Hello,

We sell science kits for children and would like to add a wooden claw worked by water and syringes. It should show a child of eight or over how liquid carries force. It goes into the cheap end of our range, so cost matters more than finish. We expect to sell 50,000 a year and will have it made under contract. The processes and suppliers are for you to propose.

The child builds it at the kitchen table, without glue or tools. It then has to pick balls of 40 to 60 mm off a table, weighing up to 50 g. Please let it open to at least 200 mm across the fingertips, because children don't aim well, and let it shut until the tips meet. One stroke of the hand syringe, 25 mm at most, should take it from wide open to shut. The hand syringe should be usable 200 mm away from the claw.

The child holds the claw up with the other hand. Filled with water, the whole set should weigh no more than 120 g, and the claw should be no taller than 260 mm without its hose.

Children will be rough with it. A hard push of 60 N on the hand syringe must not break anything or spill the water, whether the claw is free or jammed. They will also shut it on their own fingers, so no fingertip may press with more than 2 N, however hard they work it. Tap water will get on every part.

It must meet EN 71-1 for the age group.

Kind regards,
Product manager, science kits

# The design

**What the claw has to do**

1. **Hardest ball.** A 40 mm ball of 50 g is worse than a 60 mm one. The hooks' backs touch the table about 12 mm below their tips, so the tips meet the small ball only about 7.5 mm below its middle. Without friction, each of three tips then carries 0.16 N down and 0.40 N outward. About the finger's pivot that makes 0.40 × 97 + 0.16 × 27 = 43 N mm.

2. **Hardest push.** 60 N on the hand syringe sets the strength of the cages, both at the end of the stroke and with the fingers jammed.

**Three fingers, shut by suction**

3. **Three fingers.** Two flat fingers let a ball roll out sideways. A fourth adds 16 pieces to build (finger, links, spacer, lugs, walls, key, pins and collars) for no better hold.

4. **Pulling shuts the claw, pushing opens it.** Pushing to shut would put 25 N on the claw's plunger and up to 3.2 N on each tip, over the limit. Suction can't exceed one atmosphere: 0.1 MPa × 121 mm² = 12 N. The tips press hardest with the claw about five-sixths open, where the plunger moves 38 mm per radian of finger: 12 / 3 × 38 / 102 = 1.5 N each. A tip that is blocked alone takes the force of all three, 4.5 N or more. That is over the limit, but less than half of what pushing would give.

5. **A 5 mL syringe in the claw, a 20 mL one in the hand.** Opening to 200 mm takes about 30 mm of plunger travel, so two equal syringes would miss the 25 mm stroke. Bores of 12.4 and 19.1 mm give a ratio of 2.37, and the full 37.9 mm in the claw takes 16 mm in the hand. The price is a 29 N pull for full suction.

**Turning a straight push into a grip**

6. **Two cages on one axis.** The barrel stands in the upper cage, and its plunger carries the lower one. The syringe is both cylinder and guide, which saves separate guide rods. Each finger is a bell crank on the lower cage, with a pair of links up to the upper cage. With the pivots halfway up walls of 25.5 mm, the gap between the cages would shut to 4.1 mm with up to 12 N and could pinch. So the walls are 22 mm high, and the middle of the upper cage lies 5 mm above its pivots. That leaves 4.1 + 3.5 + 5 = 12.6 mm when the tips meet, over the 12 mm for fingers that EN 71-1 asks of folding toys. But suction takes up 0.2 mm of play in each of three pivots, which leaves 12.6 − 3 × 0.2 = 12.0 mm, and thick sheets leave less. The price is 5 mm of travel.

7. **34 mm arms, 67.5 mm links.** The finger swings 71°, from tips together to a 232 mm circle. Holding the 40 mm ball takes 3 × 43 / 21.7 = 5.9 N at the plunger, plus about 0.9 N of weight. Suction less an estimated 2 N of piston drag leaves 10 N. A 20 mm arm on the same links would need about 9.5 N, nearly all there is.

8. **Hooks about 100 mm deep.** With a 60 mm ball on the table, the feet of the lower cage's walls stand about 88 mm above the table.

**Holding smooth syringes without glue**

9. **Double floors.** A press fit on the barrel would depend on the syringe's tolerance. Instead, the barrel's flange lies between the upper floor and a retainer, and the thumb pad between the lower floor and another. Three clips join each pair. A lower wall's tenon holds an estimated 16 N, but one finger jammed alone puts up to 25 N on it. So each lower wall has a foot that reaches through the pad retainer, and a wooden key through the foot stops it there after 0.7 mm, or 1.4 mm with the thinnest sheets. The 3 mm of wood under the key carries 25 / (2 × 3 × 2) = 2.1 N/mm² in shear, which is little for plywood. The syringe must have a flange and pad 1.4 to 1.6 mm thick.

10. **Slots for the plunger.** The ribs, set diagonally, measure 8.3 mm across and run in 8.8 mm slots. These stop the cages turning against each other.

11. **A firm opening stop.** The hand syringe holds more water than the claw can take, so the water can't be the limit. The plunger's 12.2 mm disc lands on the retainer's 8.8 mm slot, with the piston's lips still 6 mm inside the bore.

**Wood, pins and collars**

12. **2 mm plywood, laser-cut.** The wood comes to about 95 cm³, or 60 g; 3 mm sheet would add 30 g and break the mass limit once the set is filled. A laser needs no tool for any of the fourteen outlines and holds the 0.25 mm press fits. Tenons grip by their ends only, and 0.2 mm of play across the sheet allows for its thickness.

13. **Three pins, one collar.** At 450,000 pins and as many collars a year, cold-heading the pins and moulding the LDPE collars pay for their tools. A single length of 25 mm would leave up to 16 mm of pin standing out at the lower pivots. So each pin ends at its collar: 19.8 mm long at the upper pivots, 11.2 mm at the elbows and 9 mm at the lower pivots. The child must sort them. A 9 mm pin in an elbow ends before the collar's grip, and the loose collar shows the mistake.

14. **Hose.** Bought silicone tube, 3 × 6 mm and 290 mm long, is stretched over both Luer nozzles.

**Made where**

- Laser: 42 wooden pieces in 14 shapes, left bare.
- Cold heading: nine nickel-plated steel pins, three of each length.
- Injection moulding: nine collars.
- Bought: two syringes and the tube.

**Building it at the table**

1. Press the lugs into the walls, those with the low eye into the upper ones, stand the upper walls in their floor, and press on the top disc.
2. Pass the barrel up through the cage from below.
3. Slide the slotted lower floor round the plunger, add its walls, and press the other top disc on over the piston.
4. Hold the flange retainer to one side, pass the piston through its eye into the barrel, then centre the retainer and clip it.
5. Slip the pad retainer over the walls' feet, push a key through each foot, and clip the retainer.
6. Sort the pins by length. Pin each finger to its lug with a short one, its links to the finger with a middle one, and the links with their spacer to the upper lugs with a long one. Push each collar up to a slip of card, for 0.3 mm of play.
7. Fill the syringes and tube, bleed them, and push the tube on.

For service, collars pull off, keys push out from the inside, and pinching the two rims frees a clip.

**Check against the brief**

- 40 to 60 mm balls, 50 g: met by calculation, 6.8 N needed of 10 N; piston drag to be tested. Lower objects are pinched, not cradled.
- Opening 200 mm: met, a 232 mm circle, with any two tips 201 mm apart. Tips meet when shut: met as drawn, but not shown with the fingers' side play.
- Hand stroke 25 mm: met, 16 mm.
- Hand syringe 200 mm away: met, about 270 mm between nozzles with the hose straight.
- Mass 120 g: met by estimate, with little to spare: about 86 g dry, and 105 g with some 19 mL of water. That leaves 15 g for the catches and the sleeve. To be weighed with them.
- Height 260 mm: met, 238 mm at its tallest.
- Tip force 2 N: missed. It is about 1.5 N with all three tips pressing, but 4.5 N or more on a tip blocked alone. Pushed open, the tips press outward with up to 3.2 N each, or 9.5 N on one alone. Each finger needs a catch between arm and hook that slips both ways, through the finger's whole swing, and springs back. It must hold the 12 / 3 × 25 = 100 N mm of full suction on a 60 mm ball, where the plunger moves 25 mm per radian, and slip under 2 × 102 = 204 N mm; it adds some weight. Once the catches slip, the tips no longer stop the cages 12.6 mm apart, so a loose sleeve in the claw's barrel must then stop the piston at that gap.
- 60 N push: to be tested. If one finger jams alone, up to 25 N comes on its lower wall; the keyed foot holds that by calculation, and is to be tested at 25 N. At the stop, 25 N should bow the retainer by about 1.2 mm. With all three fingers jammed, each lower wall is pulled with 8.4 N, against an estimated grip of 16 N. The tube, at 2.1 bar, is held only by its stretch; if it slips, it needs a clamp at each end.
- No glue or tools: none planned, but whether a child can press it together is to be tested. Clips may take up to 15 N to push on, a key about 16 N, a collar about 20 N, and a top disc on its three tenons nearly 50 N, which is much for a small child. Eight-year-olds must try it; if they can't do it, the top tenons need a lighter press.
- Tap water: to be tested, as the plywood is bare. Its glue must resist water, and the wood must be sealed if it swells tight in its slots.
- EN 71-1: missed as drawn, and to be tested once the catches, the sleeve and the raised upper cage are in. The gap between the cages misses 12 mm: the play of the pivots leaves nothing to spare, and thick sheets take it under. The upper cage must sit 1 mm higher over its pivots, which still opens the claw to a 228 mm circle, but with any two tips 198 mm apart. Please tell us if you meant 200 mm between two tips. No pin stands out of its collar by more than about 1 mm, even with the thinnest sheets.
- Cheap: not costed. Suppliers: none proposed yet. Both wait on quotes for the wood, pins, collars, syringes and tube.

Two looser points remain. Each finger runs beside a single lug, so its tip has some side play. How much must be worked out before release: if the 2 mm tips can pass each other, they neither meet nor stop the cages, and each finger needs a second lug. The links can also drift 2.3 mm either way between the upper lugs.

The model that follows has neither the catches nor the sleeve, nor the raised upper cage; the shape and spring of the catches have still to be worked out and tried. Please hold the release for all three: without them the claw can hurt a child.

design.py (build123d, millimetres) builds the pieces and their assembly, and ends with product, the parts list, where each made piece names the folder of its shop programs. Its other words: bodies: what moves as one, the first standing still; joins: how the copies of a body hold; joints: a tree, each at 0 in the pose drawn; stops: copies that meet at the end of a range; loops: pins that close a linkage; couples: gears, screws, belts and cables; cables: drawn only; order: each copy with the way it comes from, and how far; show: about six seconds of the product at work; stands: false if it is held, hung or bolted down; carries: the load of its use; yearly: how many are made in a year; spec: the ratings, loads, sizes and flows of such a product; aside: pushed off its place meanwhile; drives: what moves each axis; tools: tool points with their payload.

FILE: design.py
"""Wooden hydraulic syringe claw: a press-together plywood kit with three fingers, worked by two water-filled syringes."""
import math
from typing import NamedTuple

from build123d import *


# Sheet and fits
SHEET = 2
PRESS = 0.25  # a tenon is this much longer than its mortise, and still grips when both stray by the laser's 0.1
SLIP = 0.2  # play of a tab, clip or barb in its slot, and of a tenon across the sheet, so that it grips by its ends only
LEAD_IN = 0.4  # chamfer on tenons and tabs; a hidden tenon stands out by as much, and grips over the whole sheet
SIDE_PLAY = 0.2  # between two plates that turn on each other
END_PLAY = 0.3  # of a pin between its head and its collar; the collar is pushed up to a slip of card
PIVOT_HOLE = 2.2

# Cages
FINGERS = 3
FINGER_AT = [90 + k * 360 / FINGERS for k in range(FINGERS)]
DISC_D = 75
BARREL_HOLE = 13.9  # takes the barrel of a 5 mL syringe with 0.3 of play
WALL_R = 30  # from the axis to the inner face of a wall
WALL_H = 22
CAGE_RISE = 5  # of the upper cage's middle over pin A; with the tips together, 12.6 is left for fingers between the upper clips and the lower cage, less up to 0.6 of play in the pivots
UPPER_WALL_W = 30
LOWER_WALL_W = 24
MORTISE = 12.5
LUG_L, LUG_H, LUG_R = 20, 21.5, 7.5
LUG_MORTISE = 16
LUG_TAB = 2.5  # under each lug, next to the wall; it stands in the floor, so that the lug can't be drawn out
FORK_PITCH = 13  # of the two upper lugs
FOOT_W, FOOT_BRIDGE = 11.5, 3  # of a lower wall's foot: width, and the wood left under its key
KEY_W, KEY_L, KEY_HEAD_W, KEY_HEAD_L = 5, 5, 10, 4
KEY_GAP = 0.5  # from the pad retainer down to the key's window, so that the key still goes in when both sheets above are 0.2 too thick and the pad 0.1
PAD_SLOT_W, PAD_SLOT_AT = 8.8, 275  # width, and the bearing toward which it opens
KEYHOLE_L = 14  # from the axis to the eye of the flange retainer's keyhole
CLIP_L, CLIP_H, CLIP_BACK, CLIP_R = 11, 12.5, 4.5, 2
NOTCH_DEEP = 2.5  # a clip is halved into the rims
# The clips are rigid. The floor and its retainer are the springs: they bow over the flange or pad between them, about 5 N a mm at each clip.
# Sheets 0.2 too thick bow by 0.6, sheets 0.2 too thin have 0.2 of play, and the barbs catch in both. Pinching the two rims frees a clip.
CLIP_GRIP = 0.2  # the jaws stand this much closer than the stack that they hold
BARB_H, BARB_LAND, BARB_LEAD = 0.4, 0.4, 20  # on each jaw: height, flat of the crest, degrees of the lead-in
CATCH_WEB, CATCH_L = 3.5, 2.5  # wood between a notch and the hole for the barb, and that hole's length
UPPER_CLIP_TURN, LOWER_CLIP_TURN = 60, 40  # from each finger to the next clip

# Linkage: the links hang on pin A, meet the finger at pin B, and the finger turns on pin C
PIVOT_R = 45.5  # of A and C from the axis
LINK_L, LINK_W = 67.5, 13.5
ARM_L, ARM_W = 34, 13  # C to B
SPAN = 52  # A above C as drawn
CLOSING = 11.4  # travel of the lower cage, up until the tips meet
C_Z = 105.3

# Finger: from the elbow each edge runs straight, then in tangent arcs (radius, degrees)
ELBOW_BEND = 33.5
BACK_RUN, BACK_ARCS = 39, [(35.5, 41), (48.5, 70), (61, 42)]
BELLY_RUN, BELLY_ARCS = 27, [(34, 41), (43.5, 66)]
TEETH = [((51.5, -84.5), (50, -89)), ((46.5, -87), (44, -92)), ((41, -90), (38, -94.5)), ((36, -92.5), (33.5, -96)),
         ((31.5, -94), (30, -97)), ((28, -95), (26.5, -97.5)), ((24.5, -96), (23, -98.5))]  # crest and root of each

# Pins and collars
PIN_D, PIN_POINT = 2, 0.3
HEAD_D, HEAD_H, HEAD_EDGE = 4.8, 0.8, 0.3
COLLAR_D, COLLAR_FLANGE, COLLAR_BOSS_D, COLLAR_L = 7, 1.5, 4.6, 4.5
COLLAR_EDGE, COLLAR_DRAFT = 0.4, 2
COLLAR_BORE, COLLAR_GRIP_L = 1.8, 2.3  # grips the pin by 0.2 in the end of its boss only, and slides at about 20 N; the pin's point takes 0.3 of the length
COLLAR_MOUTH, COLLAR_LEAD = 2.3, 0.7  # the free bore that guides it on to the pin, and the length of the cone from there


class Syringe(NamedTuple):
    """A bought disposable syringe to ISO 7886-1. Its origin lies under the finger flange, and the nozzle points along +z."""
    name: str
    ml: int
    tick_ml: float
    bore: float
    outside: float
    length: float  # flange to shoulder
    flange: tuple  # length, width, thickness
    pad: tuple  # diameter, thickness
    ribs: float  # across the plunger's stem
    rod: float  # pad to piston
    piston: float  # height of the rubber
    bead: float  # height of the ring in the barrel's mouth, a detent for the plunger


CLAW = Syringe("disposable syringe 5 mL, Luer slip, plain mouth, flange and thumb pad 1.4 to 1.6 thick, as a water cylinder of 12.4 mm bore", ml=5, tick_ml=0.2,
               bore=12.4, outside=13.6, length=78, flange=(27.6, 16, 1.5), pad=(15.5, 1.5), ribs=11, rod=87.5, piston=6, bead=0)
HAND = Syringe("disposable syringe 20 mL, Luer slip", ml=20, tick_ml=1,
               bore=19.1, outside=21.3, length=82, flange=(40, 25, 1.8), pad=(22, 1.5), ribs=18.3, rod=90, piston=6, bead=0.35)
LUER_TIP, LUER_L, LUER_TAPER, LUER_BORE = 4, 8, 0.06, 2  # Luer slip cone to ISO 80369-7
LUER_ROOT = LUER_TIP + LUER_TAPER * LUER_L
CONE_H = 2.5  # of the barrel's shoulder and the piston's nose
BEAD_Z = 2.5  # from the barrel's mouth
RIB_T, PLATE_T, PLATE_PLAY = 0.8, 0.8, 0.1
BACK_PLATE = 4  # from the piston's seat to the back of the plunger's second disc
LIP_H = 0.6  # of the piston's two sealing lips
TICK_W, TICK_DEEP, TICK_ZERO = 0.5, 0.2, 1  # the zero tick lies under the barrel's roof
TICK_FROM, TICK_SHORT, TICK_LONG = 290, 30, 55  # degrees round the barrel; each fifth tick is long

# Tube and hand syringe
TUBE_D, TUBE_BORE, CUFF_D, CUFF_L = 6, 3, 7.4, 11
TUBE_GRIP = 0.06  # each end is stretched from its 3 mm bore over the nozzle, and is drawn as fitted, this much under it
TUBE_RISE, TUBE_ENTRY = 30, 20  # from each nozzle's root to the first corner of the route
TUBE_CORNERS = [(-65, -5, 290), (-86, -31, 214), (-81, -55, 130)]
TUBE_BENDS = [29, 45, 140, 42, 25]
HAND_SHOULDER, HAND_HEADING, HAND_PITCH, HAND_ROLL = (-96, -97, 114), 57, 7, 220  # where the user holds it
HAND_DRAWN = 58  # thumb pad behind the flange as drawn


def angles(span):
    """Slopes of the finger's arm and of its links, when pin A stands so far above pin C."""
    arm = math.asin((ARM_L**2 + span**2 - LINK_L**2) / (2 * ARM_L * span))
    return math.degrees(arm), -math.degrees(math.acos(ARM_L * math.cos(arm) / LINK_L))


# What follows from these
STANDING = (Align.CENTER, Align.CENTER, Align.MIN)
PIN_HOLE_X = PIVOT_R - WALL_R - SHEET
BESIDE = SHEET + SIDE_PLAY  # from the finger's middle to that of a plate beside it
FORK_V = FORK_PITCH / 2
NOTCH_R = DISC_D / 2 - NOTCH_DEEP
KEYHOLE_AT = PAD_SLOT_AT - 180  # opposite the lower floor's slot, and between two clips
STACK = 2 * SHEET + CLAW.flange[2]
A_Z = C_Z + SPAN
LOWER_FLOOR_Z = C_Z - WALL_H / 2 - SHEET
UPPER_MID_Z = A_Z + CAGE_RISE
UPPER_FLOOR_Z = UPPER_MID_Z - WALL_H / 2 - SHEET
BARREL_Z = UPPER_FLOOR_Z - CLAW.flange[2]
PAD_Z = LOWER_FLOOR_Z - CLAW.pad[1]
OPENING = PAD_Z + CLAW.rod - BACK_PLATE - BARREL_Z  # down until the plunger's second disc lands on the flange retainer, with the piston still in its bore
UPPER_LUGS_AT, LOWER_LUGS_AT = [-FORK_V, FORK_V], [BESIDE]  # the lower lug is one sheet off centre, so that the finger runs true between its links
ARM_ANGLE, LINK_ANGLE = angles(SPAN)
B_R = PIVOT_R + ARM_L * math.cos(math.radians(ARM_ANGLE))
B_Z = C_Z + ARM_L * math.sin(math.radians(ARM_ANGLE))
HYDRAULIC_RATIO = (HAND.bore / CLAW.bore) ** 2
CLAW_PLACE = Pos(0, 0, BARREL_Z)
HAND_PLACE = Pos(HAND_SHOULDER) * Rot(0, 0, HAND_HEADING) * Rot(0, 90 - HAND_PITCH, HAND_ROLL) * Pos(0, 0, -HAND.length)
NOZZLES = [Plane(place * Pos(0, 0, s.length + CONE_H)) for place, s in ((CLAW_PLACE, CLAW), (HAND_PLACE, HAND))]


def wall_mortises(lugs_at=()):
    """The three tangential slots that take the walls' tenons; in a floor, each has a branch for every lug's tab."""
    with BuildSketch(mode=Mode.PRIVATE) as slots:
        with PolarLocations(WALL_R + SHEET / 2, FINGERS, FINGER_AT[0]):
            Rectangle(SHEET + SLIP, MORTISE)
            for v in lugs_at:
                with Locations((SHEET / 2, v)):
                    Rectangle(LUG_TAB + SLIP, SHEET + SLIP, align=(Align.MIN, Align.CENTER))
    return slots.sketch


def clip_seats(turn):
    """The three notches in a rim that take the clips, each with a hole behind it for a barb."""
    with BuildSketch(mode=Mode.PRIVATE) as seats:
        with PolarLocations(NOTCH_R, FINGERS, FINGER_AT[0] + turn):
            Rectangle(2 * NOTCH_DEEP, SHEET + SLIP, align=(Align.MIN, Align.CENTER))
            with Locations((-CATCH_WEB, 0)):
                Rectangle(CATCH_L, SHEET + SLIP, align=(Align.MAX, Align.CENTER))
    return seats.sketch


def rib_slot(bearing, reach):
    """A slot from the axis outward, whose square end keys the plunger's four ribs."""
    with BuildSketch(mode=Mode.PRIVATE) as slot:
        with Locations(Rot(0, 0, bearing) * Pos(-PAD_SLOT_W / 2, 0)):
            Rectangle(PAD_SLOT_W / 2 + reach, PAD_SLOT_W, align=(Align.MIN, Align.CENTER))
    return slot.sketch


def make_top_disc():
    """Top of either cage: the barrel passes through the upper one, and the plunger, piston first, through the lower one."""
    with BuildPart() as disc:
        with BuildSketch():
            Circle(DISC_D / 2)
            Circle(BARREL_HOLE / 2, mode=Mode.SUBTRACT)
            add(wall_mortises(), mode=Mode.SUBTRACT)
        extrude(amount=SHEET)
    return disc.part


def make_upper_floor():
    """Floor of the upper cage; the barrel's finger flange bears on its underside."""
    with BuildPart() as floor:
        with BuildSketch():
            Circle(DISC_D / 2)
            Circle(BARREL_HOLE / 2, mode=Mode.SUBTRACT)
            add(wall_mortises(UPPER_LUGS_AT), mode=Mode.SUBTRACT)
            add(clip_seats(UPPER_CLIP_TURN), mode=Mode.SUBTRACT)
        extrude(amount=SHEET)
    return floor.part


def make_lower_floor():
    """Floor of the lower cage: its slot slides round the plunger's ribs and keys them, and it bears on the thumb pad."""
    with BuildPart() as floor:
        with BuildSketch():
            Circle(DISC_D / 2)
            add(wall_mortises(LOWER_LUGS_AT), mode=Mode.SUBTRACT)
            add(clip_seats(LOWER_CLIP_TURN), mode=Mode.SUBTRACT)
            add(rib_slot(PAD_SLOT_AT, DISC_D), mode=Mode.SUBTRACT)
        extrude(amount=SHEET)
    return floor.part


def make_flange_retainer():
    """Traps the barrel's finger flange under the upper floor, and is the opening stop: the piston passes the keyhole's eye, but only the ribs its slot."""
    with BuildPart() as retainer:
        with BuildSketch():
            Circle(DISC_D / 2)
            add(rib_slot(KEYHOLE_AT, KEYHOLE_L), mode=Mode.SUBTRACT)
            with PolarLocations(KEYHOLE_L, 1, KEYHOLE_AT):
                Circle(BARREL_HOLE / 2, mode=Mode.SUBTRACT)
            add(clip_seats(UPPER_CLIP_TURN), mode=Mode.SUBTRACT)
        extrude(amount=SHEET)
    return retainer.part


def make_pad_retainer():
    """Traps the thumb pad under the lower floor; the feet of the lower walls pass through it and are keyed underneath."""
    with BuildPart() as retainer:
        with BuildSketch():
            Circle(DISC_D / 2)
            add(wall_mortises(), mode=Mode.SUBTRACT)
            add(clip_seats(LOWER_CLIP_TURN), mode=Mode.SUBTRACT)
        extrude(amount=SHEET)
    return retainer.part


def wall(width, lugs_at, keyed=False):
    """An upright with a mortise for each lug, a flush tenon at the top and a through tenon below, which a keyed wall extends into a foot."""
    with BuildPart() as plate:
        with BuildSketch() as outline:
            with Locations((0, -LEAD_IN / 2)):
                Rectangle(MORTISE + PRESS, WALL_H + 2 * SHEET + LEAD_IN)
            chamfer(outline.vertices(), LEAD_IN)
            Rectangle(width, WALL_H)
            if keyed:
                with Locations((0, -WALL_H / 2)):
                    Rectangle(FOOT_W, STACK + KEY_GAP + SHEET + SLIP + FOOT_BRIDGE, align=(Align.CENTER, Align.MAX))
                with Locations((0, -WALL_H / 2 - STACK - KEY_GAP)):
                    Rectangle(KEY_W, SHEET + SLIP, align=(Align.CENTER, Align.MAX), mode=Mode.SUBTRACT)
            with Locations(*[(v, 0) for v in lugs_at]):
                Rectangle(SHEET + SLIP, LUG_MORTISE, mode=Mode.SUBTRACT)
        extrude(amount=SHEET)
    return plate.part


def make_upper_wall():
    return wall(UPPER_WALL_W, UPPER_LUGS_AT)


def make_lower_wall():
    return wall(LOWER_WALL_W, LOWER_LUGS_AT, keyed=True)


def pivot_lug(drop):
    """A pivot eye, so far below the lug's middle; its shoulders, at x = 0, bear on the wall. Its tenon is pressed through the wall, and its tab then locks it in the floor."""
    with BuildPart() as lug:
        with BuildSketch() as outline:
            Rectangle(LUG_L, LUG_H, align=(Align.MIN, Align.CENTER))
            fillet(outline.vertices().group_by(Axis.X)[-1], LUG_R)
            Rectangle(SHEET + LEAD_IN, LUG_MORTISE + PRESS, align=(Align.MAX, Align.CENTER))
            chamfer(outline.vertices().group_by(Axis.X)[0], LEAD_IN)
            Rectangle(LUG_TAB, WALL_H / 2 + SHEET + LEAD_IN, align=(Align.MIN, Align.MAX))
            chamfer(outline.vertices().group_by(Axis.Y)[0], LEAD_IN)
            with Locations((PIN_HOLE_X, -drop)):
                Circle(PIVOT_HOLE / 2, mode=Mode.SUBTRACT)
        extrude(amount=SHEET)
    return lug.part


def make_upper_lug():
    return pivot_lug(CAGE_RISE)


def make_lower_lug():
    return pivot_lug(0)


def make_key():
    """Pushed through a lower wall's foot, under the pad retainer, until its head, at x = 0, meets the wall."""
    with BuildPart() as key:
        with BuildSketch() as outline:
            Rectangle(KEY_L, KEY_W + PRESS, align=(Align.MAX, Align.CENTER))
            chamfer(outline.vertices().group_by(Axis.X)[0], LEAD_IN)
            Rectangle(KEY_HEAD_L, KEY_HEAD_W, align=(Align.MIN, Align.CENTER))
        extrude(amount=SHEET)
    return key.part


def make_clip():
    """A C that is pushed over the rims of a floor and its retainer until its throat, at x = 0, meets the bottom of their notches and a barb drops into each."""
    reach, jaw, catch = CLIP_L - CLIP_BACK, (STACK - CLIP_GRIP) / 2, CATCH_WEB + SLIP
    crest = jaw - BARB_H
    mouth = crest + (reach - catch - BARB_LAND) * math.tan(math.radians(BARB_LEAD))
    with BuildPart() as clip:
        with BuildSketch() as outline:
            with Locations((CLIP_BACK, 0)):
                Rectangle(CLIP_L, CLIP_H, align=(Align.MAX, Align.CENTER))
            fillet(outline.vertices().group_by(Axis.X)[-1], CLIP_R)
            edge = [(0, jaw), (-catch, jaw), (-catch, crest), (-catch - BARB_LAND, crest), (-reach, mouth)]
            Polygon(*edge, *[(x, -y) for x, y in reversed(edge)], align=None, mode=Mode.SUBTRACT)
        extrude(amount=SHEET)
    return clip.part


def make_spacer():
    """Keeps a pair of links as far apart on pin A as the finger does on pin B."""
    with BuildPart() as spacer:
        with BuildSketch():
            Circle(LINK_W / 2)
            Circle(PIVOT_HOLE / 2, mode=Mode.SUBTRACT)
        extrude(amount=SHEET)
    return spacer.part


def make_link():
    """Pin A is at the origin, pin B along +x."""
    with BuildPart() as link:
        with BuildSketch():
            with Locations((LINK_L / 2, 0)):
                SlotCenterToCenter(LINK_L, LINK_W)
            with Locations((0, 0), (LINK_L, 0)):
                Circle(PIVOT_HOLE / 2, mode=Mode.SUBTRACT)
        extrude(amount=SHEET)
    return link.part


def make_finger():
    """A bell crank with a toothed hook. Pin C is at the origin, pin B along +x."""
    crook = Vector(ARM_L - ARM_W / 2 * math.tan(math.radians(ELBOW_BEND / 2)), -ARM_W / 2)
    with BuildPart() as finger:
        with BuildSketch():
            with BuildLine():
                root = CenterArc((0, 0), ARM_W / 2, 90, 180)
                knuckle = CenterArc((ARM_L, 0), ARM_W / 2, 90 - ELBOW_BEND, ELBOW_BEND)
                Line(root @ 0, knuckle @ 1)
                Line(root @ 1, crook)
                back = PolarLine(knuckle @ 0, BACK_RUN, -ELBOW_BEND)
                for radius, turn in BACK_ARCS:
                    back = JernArc(back @ 1, back % 1, radius, -turn)
                belly = PolarLine(crook, BELLY_RUN, -ELBOW_BEND)
                for radius, turn in BELLY_ARCS:
                    belly = JernArc(belly @ 1, belly % 1, radius, -turn)
                Polyline(belly @ 1, *[corner for tooth in TEETH for corner in tooth], back @ 1)
            make_face()
            with Locations((0, 0), (ARM_L, 0)):
                Circle(PIVOT_HOLE / 2, mode=Mode.SUBTRACT)
        extrude(amount=SHEET, dir=(0, 0, 1))
    return finger.part


def pivot_pin(pitch):
    """A cold-headed pivot pin that ends at its collar; the head bears on z = 0, and the shank points along +z. The pitch is that of its outer plates."""
    with BuildPart() as pin:
        Cylinder(HEAD_D / 2, HEAD_H, align=(Align.CENTER, Align.CENTER, Align.MAX))
        fillet(pin.edges().sort_by(Axis.Z)[0], HEAD_EDGE)
        Cylinder(PIN_D / 2, pitch + SHEET + END_PLAY + COLLAR_L, align=STANDING)
        chamfer(pin.edges().sort_by(Axis.Z)[-1], PIN_POINT)
    return pin.part


def make_upper_pin():
    return pivot_pin(FORK_PITCH)


def make_lower_pin():
    return pivot_pin(BESIDE)


def make_elbow_pin():
    return pivot_pin(2 * BESIDE)


def make_collar():
    """A moulded push-on collar; its flange, at z = 0, faces the wood."""
    slope = math.tan(math.radians(COLLAR_DRAFT))
    flange_r, boss_r = COLLAR_D / 2 - slope * COLLAR_FLANGE, COLLAR_BOSS_D / 2 - slope * (COLLAR_L - COLLAR_FLANGE)
    guide = COLLAR_L - COLLAR_GRIP_L - COLLAR_LEAD
    with BuildPart() as collar:
        with BuildSketch(Plane.XZ) as section:
            Polygon((COLLAR_MOUTH / 2 + slope * guide, 0), (COLLAR_D / 2, 0), (flange_r, COLLAR_FLANGE), (COLLAR_BOSS_D / 2, COLLAR_FLANGE),
                    (boss_r, COLLAR_L), (COLLAR_BORE / 2, COLLAR_L), (COLLAR_BORE / 2, guide + COLLAR_LEAD), (COLLAR_MOUTH / 2, guide), align=None)
            fillet([v for v in section.vertices() if v.X > PIN_D and v.Y > 0], COLLAR_EDGE)
        revolve(axis=Axis.Z)
    return collar.part


def barrel(s):
    """Barrel with its finger flange, Luer nozzle and scale, and its bead if it has one."""
    inner, outer, neck = s.bore / 2, s.outside / 2, s.length + CONE_H
    roof = s.length - (outer - inner)
    bead = [(inner, BEAD_Z), (inner - s.bead, BEAD_Z), (inner - s.bead, BEAD_Z / 2)] if s.bead else []
    tick_pitch = 1000 * s.tick_ml / (math.pi * inner**2)
    with BuildPart() as body:
        with BuildSketch() as flange:
            Rectangle(*s.flange[:2])
            fillet(flange.vertices(), s.flange[1] / 3)
            Circle(outer, mode=Mode.SUBTRACT)
        extrude(amount=s.flange[2])
        with BuildSketch(Plane.XZ) as section:
            Polygon((inner, 0), (outer, 0), (outer, s.length), (LUER_ROOT / 2, neck), (LUER_TIP / 2, neck + LUER_L), (LUER_BORE / 2, neck + LUER_L),
                    (LUER_BORE / 2, roof + CONE_H), (inner, roof), *bead, align=None)
            fillet(section.vertices().group_by(Axis.X)[-1].sort_by(Axis.Y)[-1], outer / 4)
        revolve(axis=Axis.Z)
        for k in range(round(s.ml / s.tick_ml) + 1):
            with BuildSketch(Plane.XZ.rotated((0, 0, TICK_FROM))):
                with Locations((outer, roof - TICK_ZERO - k * tick_pitch)):
                    Rectangle(2 * TICK_DEEP, TICK_W)
            revolve(axis=Axis.Z, revolution_arc=TICK_SHORT if k % 5 else TICK_LONG, mode=Mode.SUBTRACT)
    return body.part


def knob(s):
    """Section of the mushroom on the plunger's end, over which the piston snaps; z = 0 is the piston's seat."""
    neck, head = s.bore / 5, s.bore / 3.5
    return [(neck, 0), (neck, s.piston / 3), (head, s.piston / 3), (neck, 2 * s.piston / 3), (0, 2 * s.piston / 3)]


def plunger(s):
    """Thumb pad at z = 0, four ribs, the second disc, the piston's seat and its knob."""
    plate_r = s.bore / 2 - PLATE_PLAY
    with BuildPart() as rod:
        Cylinder(s.pad[0] / 2, s.pad[1], align=STANDING)
        with BuildSketch():
            Rectangle(s.bore, RIB_T)
            Rectangle(RIB_T, s.bore)
            Circle(s.ribs / 2, mode=Mode.INTERSECT)
        extrude(amount=s.rod)
        with Locations((0, 0, s.rod - BACK_PLATE), (0, 0, s.rod - PLATE_T)):
            Cylinder(plate_r, PLATE_T, align=STANDING)
        with BuildSketch(Plane.XZ):
            with Locations((0, s.rod)):
                Polygon((0, 0), *knob(s), align=None)
        revolve(axis=Axis.Z)
    return rod.part


def piston(s):
    """Black rubber piston with two sealing lips and a conical nose."""
    lip, waist, step = s.bore / 2, s.bore / 2 - LIP_H, s.piston / 12
    lips = [(r, k * step) for r, k in ((waist, 0), (waist, 3), (lip, 4), (lip, 6), (waist, 7), (waist, 8), (lip, 9), (lip, 11), (waist, 12))]
    with BuildPart() as rubber:
        with BuildSketch(Plane.XZ):
            Polygon(*lips, (0, s.piston + CONE_H), *knob(s)[::-1], align=None)
        revolve(axis=Axis.Z)
    return rubber.part


def make_claw_barrel():
    return barrel(CLAW)


def make_claw_plunger():
    return plunger(CLAW)


def make_claw_piston():
    return piston(CLAW)


def make_hand_barrel():
    return barrel(HAND)


def make_hand_plunger():
    return plunger(HAND)


def make_hand_piston():
    return piston(HAND)


def tube_route():
    """The tube's centre line, from the root of the claw's nozzle to that of the hand syringe's."""
    first, last = NOZZLES
    with BuildLine(mode=Mode.PRIVATE) as route:
        FilletPolyline(first.origin, first.offset(TUBE_RISE).origin, *TUBE_CORNERS, last.offset(TUBE_ENTRY).origin, last.origin, radius=TUBE_BENDS)
    return route.wire()


def make_tube():
    """Silicone tube as it hangs, in the product's frame, with each end stretched over a Luer cone."""
    route = tube_route()
    with BuildPart() as tube:
        with BuildSketch(NOZZLES[0]):
            Circle(TUBE_D / 2)
            Circle(TUBE_BORE / 2, mode=Mode.SUBTRACT)
        sweep(path=route)
        for end in NOZZLES:
            with Locations(end):
                Cone(CUFF_D / 2, (TUBE_D - TUBE_GRIP) / 2, CUFF_L, align=STANDING)
                Cone((LUER_ROOT - TUBE_GRIP) / 2, (LUER_TIP - TUBE_GRIP) / 2, LUER_L, align=STANDING, mode=Mode.SUBTRACT)
            with Locations(end.offset(LUER_L)):
                Cone((LUER_TIP - TUBE_GRIP) / 2, (TUBE_BORE - TUBE_GRIP) / 2, CUFF_L - LUER_L, align=STANDING, mode=Mode.SUBTRACT)
    return tube.part


def upright(azimuth, r, v, z, angle=0):
    """Stands a flat piece in a radial plane: its x outward, its y up, its middle v to the side."""
    return Rot(0, 0, azimuth) * Pos(r, v + SHEET / 2, z) * Rot(90, 0, 0) * Rot(0, 0, angle)


def across(azimuth, z):
    """Stands a wall square to the radius."""
    return Rot(0, 0, azimuth) * Pos(WALL_R, 0, z) * Rot(0, 0, 90) * Rot(90, 0, 0)


def along_pin(azimuth, r, v, z):
    """Lays a pin or collar along a pivot; all point the same way round the claw."""
    return Rot(0, 0, azimuth) * Pos(r, v, z) * Rot(-90, 0, 0)


# Pivots A, C and B: radius, height, and the middles of the first and last plate on the pin
PIVOTS = [(PIVOT_R, A_Z, -FORK_V, FORK_V), (PIVOT_R, C_Z, 0, BESIDE), (B_R, B_Z, -BESIDE, BESIDE)]

if __name__ == "__main__":
    top_disc, upper_wall, lower_wall = make_top_disc(), make_upper_wall(), make_lower_wall()
    upper_lug, lower_lug, key = make_upper_lug(), make_lower_lug(), make_key()
    clip, link, spacer, finger = make_clip(), make_link(), make_spacer(), make_finger()
    upper_pin, lower_pin, elbow_pin, collar = make_upper_pin(), make_lower_pin(), make_elbow_pin(), make_collar()
    assembly = Compound(children=[
        *[Pos(0, 0, z + WALL_H / 2) * top_disc for z in (UPPER_MID_Z, C_Z)],  # Top disc
        Pos(0, 0, UPPER_FLOOR_Z) * make_upper_floor(),  # Upper floor-1
        Pos(0, 0, BARREL_Z - SHEET) * make_flange_retainer(),  # Flange retainer-1
        Pos(0, 0, LOWER_FLOOR_Z) * make_lower_floor(),  # Lower floor-1
        Pos(0, 0, PAD_Z - SHEET) * make_pad_retainer(),  # Pad retainer-1
        *[across(a, UPPER_MID_Z) * upper_wall for a in FINGER_AT],  # Upper wall
        *[across(a, C_Z) * lower_wall for a in FINGER_AT],  # Lower wall
        *[upright(a, WALL_R + SHEET, v, UPPER_MID_Z) * upper_lug for v in UPPER_LUGS_AT for a in FINGER_AT],  # Upper lug
        *[upright(a, WALL_R + SHEET, BESIDE, C_Z) * lower_lug for a in FINGER_AT],  # Lower lug
        *[Rot(0, 0, a) * Pos(WALL_R + SHEET, 0, PAD_Z - 2 * SHEET - KEY_GAP - SLIP / 2) * key for a in FINGER_AT],  # Key
        *[upright(a + UPPER_CLIP_TURN, NOTCH_R, 0, UPPER_FLOOR_Z + SHEET - STACK / 2) * clip for a in FINGER_AT],  # Clip
        *[upright(a + LOWER_CLIP_TURN, NOTCH_R, 0, LOWER_FLOOR_Z + SHEET - STACK / 2) * clip for a in FINGER_AT],  # Clip
        *[upright(a, PIVOT_R, v, A_Z, LINK_ANGLE) * link for v in (-BESIDE, BESIDE) for a in FINGER_AT],  # Link
        *[upright(a, PIVOT_R, 0, A_Z) * spacer for a in FINGER_AT],  # Spacer
        *[upright(a, PIVOT_R, 0, C_Z, ARM_ANGLE) * finger for a in FINGER_AT],  # Finger
        *[along_pin(a, PIVOT_R, -FORK_V - SHEET / 2, A_Z) * upper_pin for a in FINGER_AT],  # Upper pin
        *[along_pin(a, PIVOT_R, -SHEET / 2, C_Z) * lower_pin for a in FINGER_AT],  # Lower pin
        *[along_pin(a, B_R, -BESIDE - SHEET / 2, B_Z) * elbow_pin for a in FINGER_AT],  # Elbow pin
        *[along_pin(a, r, last + SHEET / 2 + END_PLAY, z) * collar for r, z, first, last in PIVOTS for a in FINGER_AT],  # Collar
        CLAW_PLACE * make_claw_barrel(),  # Claw barrel-1
        Pos(0, 0, PAD_Z) * Rot(0, 0, PAD_SLOT_AT + 45) * make_claw_plunger(),  # Claw plunger-1
        Pos(0, 0, PAD_Z + CLAW.rod) * make_claw_piston(),  # Claw piston-1
        HAND_PLACE * make_hand_barrel(),  # Hand barrel-1
        HAND_PLACE * Pos(0, 0, -HAND_DRAWN) * make_hand_plunger(),  # Hand plunger-1
        HAND_PLACE * Pos(0, 0, HAND.rod - HAND_DRAWN) * make_hand_piston(),  # Hand piston-1
        make_tube(),  # Tube-1
    ])


def outward(azimuth):
    return [math.cos(math.radians(azimuth)), math.sin(math.radians(azimuth)), 0]


def sideways(azimuth):
    return outward(azimuth + 90)


def spot(place, *point):
    return list((place * Pos(*point)).position)


def pivot(azimuth, r, z):
    """Place and axis of a pivot; a positive turn swings the piece outward."""
    return {"at": spot(Rot(0, 0, azimuth), r, 0, z), "axis": sideways(azimuth + 180)}


def copies(name, *numbers):
    return [f"{name}-{n}" for n in numbers]


def pinning(pin, collar, azimuth):
    """A pin goes in from one side, and its collar is pushed on from the other."""
    return [{"put": [pin], "from": sideways(azimuth + 180), "travel": 30},
            {"put": [collar], "from": sideways(azimuth), "travel": 25}]


def walling(name, lugs, azimuth):
    """A wall takes its lugs first, and goes down into the floor with them."""
    return [{"group": name.lower(), "steps": [{"put": [name]}, {"put": lugs, "from": outward(azimuth), "travel": 15}]},
            {"put": [f"@{name.lower()}"], "from": UP, "travel": 15}]


WOODEN = ["Top disc", "Upper floor", "Flange retainer", "Lower floor", "Pad retainer", "Upper wall", "Lower wall", "Upper lug", "Lower lug",
          "Key", "Clip", "Link", "Spacer", "Finger"]
EACH = list(enumerate(FINGER_AT, 1))
UP, DOWN = [0, 0, 1], [0, 0, -1]
HAND_AXIS = list(Plane(HAND_PLACE).z_dir)
ROUTE, ROUTE_STEPS = tube_route(), 24
FINGER_RANGE = [angles(span)[0] - ARM_ANGLE for span in (SPAN - CLOSING, SPAN + OPENING)]
LINK_RANGE = [angles(SPAN - CLOSING)[1] - LINK_ANGLE, -math.degrees(math.acos(ARM_L / LINK_L)) - LINK_ANGLE]  # furthest out where the arm is level
SUCTION_N = round(0.1 * math.pi * CLAW.bore**2 / 4)  # one atmosphere on the claw's piston, the most that closes it
PISTON_DRAG_N = 2
CLOSING_N = SUCTION_N - PISTON_DRAG_N  # at the plunger
THUMB_N = 60  # a hard push on the hand plunger; at the opening stop it bows the flange retainer by about 1.2 mm
PAYLOAD_KG = 0.05

product = {
    "name": "Wooden hydraulic syringe claw, a toy robot gripper kit",
    "yearly": 50000,
    "pieces": {
        **{name: {"folder": name.lower().replace(" ", "_"), "material": "plywood", "finish": "maple"} for name in WOODEN},
        **{f"{which} pin": {"folder": f"{which.lower()}_pin", "material": "cold-heading steel C10C", "finish": "nickel"} for which in ("Upper", "Lower", "Elbow")},
        "Collar": {"folder": "collar", "material": "LDPE", "finish": "#ff9a14 plastic"},
        **{f"{who} {part}": {"bought": s.name, "material": material, "finish": finish} for who, s in (("Claw", CLAW), ("Hand", HAND))
           for part, material, finish in (("barrel", "PP", "clear"), ("plunger", "PP", "#e6e8ec plastic"), ("piston", "rubber", "black rubber"))},
        "Tube": {"bought": "silicone tube 3 x 6, 290 long", "material": "silicone", "finish": "clear"},
    },
    "bodies": {
        "upper cage": ["Upper floor-1", "Claw barrel-1", "Tube-1", "Hand barrel-1"],
        "lower cage": ["Top disc-2", *copies("Lower wall", 1, 2, 3), *copies("Lower lug", 1, 2, 3), *copies("Key", 1, 2, 3), "Lower floor-1", "Pad retainer-1", *copies("Clip", 4, 5, 6),
                       *copies("Lower pin", 1, 2, 3), *copies("Collar", 4, 5, 6), "Claw plunger-1", "Claw piston-1"],
        "hand plunger": ["Hand plunger-1", "Hand piston-1"],
        **{f"finger {k}": [f"Finger-{k}"] for k, a in EACH},
        **{f"links {k}": [*copies("Link", k, k + 3), f"Spacer-{k}", f"Elbow pin-{k}", f"Collar-{k + 6}"] for k, a in EACH},
    },
    "joins": [
        *[[f"Upper wall-{k}", disc, "press"] for k, a in EACH for disc in ("Upper floor-1", "Top disc-1")],
        *[[f"Lower wall-{k}", disc, "press"] for k, a in EACH for disc in ("Lower floor-1", "Top disc-2")],
        *[[f"{which} lug-{k + n}", f"{which} wall-{k}", "press"] for k, a in EACH for n, which in ((0, "Upper"), (3, "Upper"), (0, "Lower"))],
        *[[f"Key-{k}", f"Lower wall-{k}", "press"] for k, a in EACH],
        *[[f"Clip-{k}", disc, how] for k, a in EACH for disc in ("Upper floor-1", "Flange retainer-1") for how in ("press", "snap")],
        *[[f"Clip-{k + 3}", disc, how] for k, a in EACH for disc in ("Lower floor-1", "Pad retainer-1") for how in ("press", "snap")],
        *[[f"Collar-{k + n}", f"{which} pin-{k}", "press"] for k, a in EACH for n, which in ((0, "Upper"), (3, "Lower"), (6, "Elbow"))],
        *[["Tube-1", end, "press"] for end in ("Claw barrel-1", "Hand barrel-1")],
    ],
    "joints": [
        {"name": "slide", "type": "slide", "on": "upper cage", "moves": "lower cage", "at": [0, 0, BARREL_Z], "axis": DOWN, "range": [-CLOSING, OPENING]},
        # Pushed, the hand plunger ends on the water when the claw is at its stop; pulled with over 29 N past the closed claw, it draws a vacuum and springs back
        {"name": "hand plunger", "type": "slide", "on": "upper cage", "moves": "hand plunger", "at": spot(HAND_PLACE, 0, 0, 0), "axis": HAND_AXIS,
         "range": [-CLOSING / HYDRAULIC_RATIO, OPENING / HYDRAULIC_RATIO]},
        *[{"name": f"finger {k}", "type": "hinge", "on": "lower cage", "moves": f"finger {k}", **pivot(a, PIVOT_R, C_Z), "range": FINGER_RANGE} for k, a in EACH],
        *[{"name": f"links {k}", "type": "hinge", "on": "upper cage", "moves": f"links {k}", **pivot(a, PIVOT_R, A_Z), "range": LINK_RANGE} for k, a in EACH],
    ],
    "loops": [{"between": [f"links {k}", f"finger {k}"], **pivot(a, B_R, B_Z)} for k, a in EACH],
    "stops": [{"joint": "slide", "at": -CLOSING, "between": ["Finger-1", "Finger-2"]},
              {"joint": "slide", "at": OPENING, "between": ["Claw plunger-1", "Flange retainer-1"]}],
    # No electrics. The hand plunger pushes water through the tube into the claw's syringe, which drives the cages apart and opens the fingers;
    # drawn back, it closes them. The two pistons travel inversely as their areas, and the hand on the plunger holds the grip.
    "couples": [{"follows": "hand plunger", "drive": "slide", "ratio": 1 / HYDRAULIC_RATIO, "cable": True}],
    "cables": [{"d": LUER_BORE / 2, "finish": "clear", "through": [
        ["lower cage", [0, 0, PAD_Z + CLAW.rod + CLAW.piston + CONE_H], UP],
        *[["upper cage", list(ROUTE @ (k / ROUTE_STEPS)), list(ROUTE % (k / ROUTE_STEPS))] for k in range(ROUTE_STEPS + 1)],
        ["hand plunger", spot(HAND_PLACE, 0, 0, HAND.rod - HAND_DRAWN + HAND.piston + CONE_H), [-v for v in HAND_AXIS]]]}],
    "drives": [{"joint": "slide", "by": ["Claw barrel-1", "Claw plunger-1"], "rated": CLOSING_N, "peak": CLOSING_N, "speed": 23}],
    "tools": [{"on": "Finger-1", "at": spot(upright(FINGER_AT[0], PIVOT_R, 0, C_Z, ARM_ANGLE), *TEETH[-2][1], SHEET / 2), "payload_kg": PAYLOAD_KG}],
    "order": [
        {"put": ["Upper floor-1"]},
        *[step for k, a in EACH for step in walling(f"Upper wall-{k}", copies("Upper lug", k, k + 3), a)],
        {"put": ["Top disc-1"], "from": UP, "travel": 10},
        # The claw's plunger is drawn out of its barrel, and the lower cage is built round it, so that no hole has to pass the thumb pad
        {"put": ["Claw barrel-1"], "from": DOWN, "travel": 100},
        {"put": ["Flange retainer-1"], "from": DOWN, "travel": 10},
        {"group": "lower cage", "steps": [
            {"put": ["Claw plunger-1", "Claw piston-1"]},
            {"put": ["Lower floor-1"], "from": outward(PAD_SLOT_AT + 180), "travel": DISC_D},
            *[step for k, a in EACH for step in walling(f"Lower wall-{k}", copies("Lower lug", k), a)],
            {"put": ["Top disc-2"], "from": UP, "travel": 80}]},
        {"put": ["@lower cage"], "from": DOWN, "travel": 60, "aside": {"Flange retainer-1": [-KEYHOLE_L * v for v in outward(KEYHOLE_AT)]}},
        *[{"put": [f"Clip-{k}"], "from": outward(a + UPPER_CLIP_TURN), "travel": 15} for k, a in EACH],
        {"put": ["Pad retainer-1"], "from": DOWN, "travel": 10},
        *[{"put": [f"Key-{k}"], "from": outward(a), "travel": 15} for k, a in EACH],
        *[{"put": [f"Clip-{k + 3}"], "from": outward(a + LOWER_CLIP_TURN), "travel": 15} for k, a in EACH],
        *[step for k, a in EACH for step in (
            {"put": [f"Finger-{k}"], "from": outward(a), "travel": 30}, *pinning(f"Lower pin-{k}", f"Collar-{k + 3}", a),
            {"put": copies("Link", k, k + 3), "from": outward(a), "travel": 60}, *pinning(f"Elbow pin-{k}", f"Collar-{k + 6}", a),
            {"put": [f"Spacer-{k}"], "from": outward(a), "travel": 30}, *pinning(f"Upper pin-{k}", f"Collar-{k}", a))],
        # Syringes and tube are filled with water and bled before the tube goes on; filling is no step here
        {"put": ["Tube-1"], "from": UP, "travel": 15},
        {"put": ["Hand barrel-1", "Hand plunger-1", "Hand piston-1"], "from": [-v for v in HAND_AXIS], "travel": 15},
    ],
    "show": [{"move": {"slide": travel}, "seconds": seconds}
             for travel, seconds in ((OPENING, 1.4), (-CLOSING, 2), (-CLOSING, 0.7), (OPENING / 2, 1.3), (0, 0.8))],
    "stands": False,
    "carries": [{"on": copies("Finger", 1, 2, 3), "newtons": 9.81 * PAYLOAD_KG}],
    "spec": {
        "grams": 86,
        "use": "toy",
        "work": [{"drive": "hand plunger", "by": "hand", "out": "slide", "travel": CLOSING + OPENING, "newtons": SUCTION_N},
                 {"drive": "slide", "by": "fluid", "out": "finger 1", "travel": round(FINGER_RANGE[1] - FINGER_RANGE[0]), "newtons": FINGERS * 50, "rated": CLOSING_N}],
        "loads": [{"joint": "slide", "newtons": round(THUMB_N / HYDRAULIC_RATIO)}],  # on the opening stop
        "flows": [{"of": "water", "bar": round(10 * THUMB_N / (math.pi * HAND.bore**2 / 4), 1),
                   "in": spot(HAND_PLACE, 0, 0, HAND.length - 10), "out": spot(CLAW_PLACE, 0, 0, CLAW.length - 10), "bore": LUER_BORE}],
    },
}
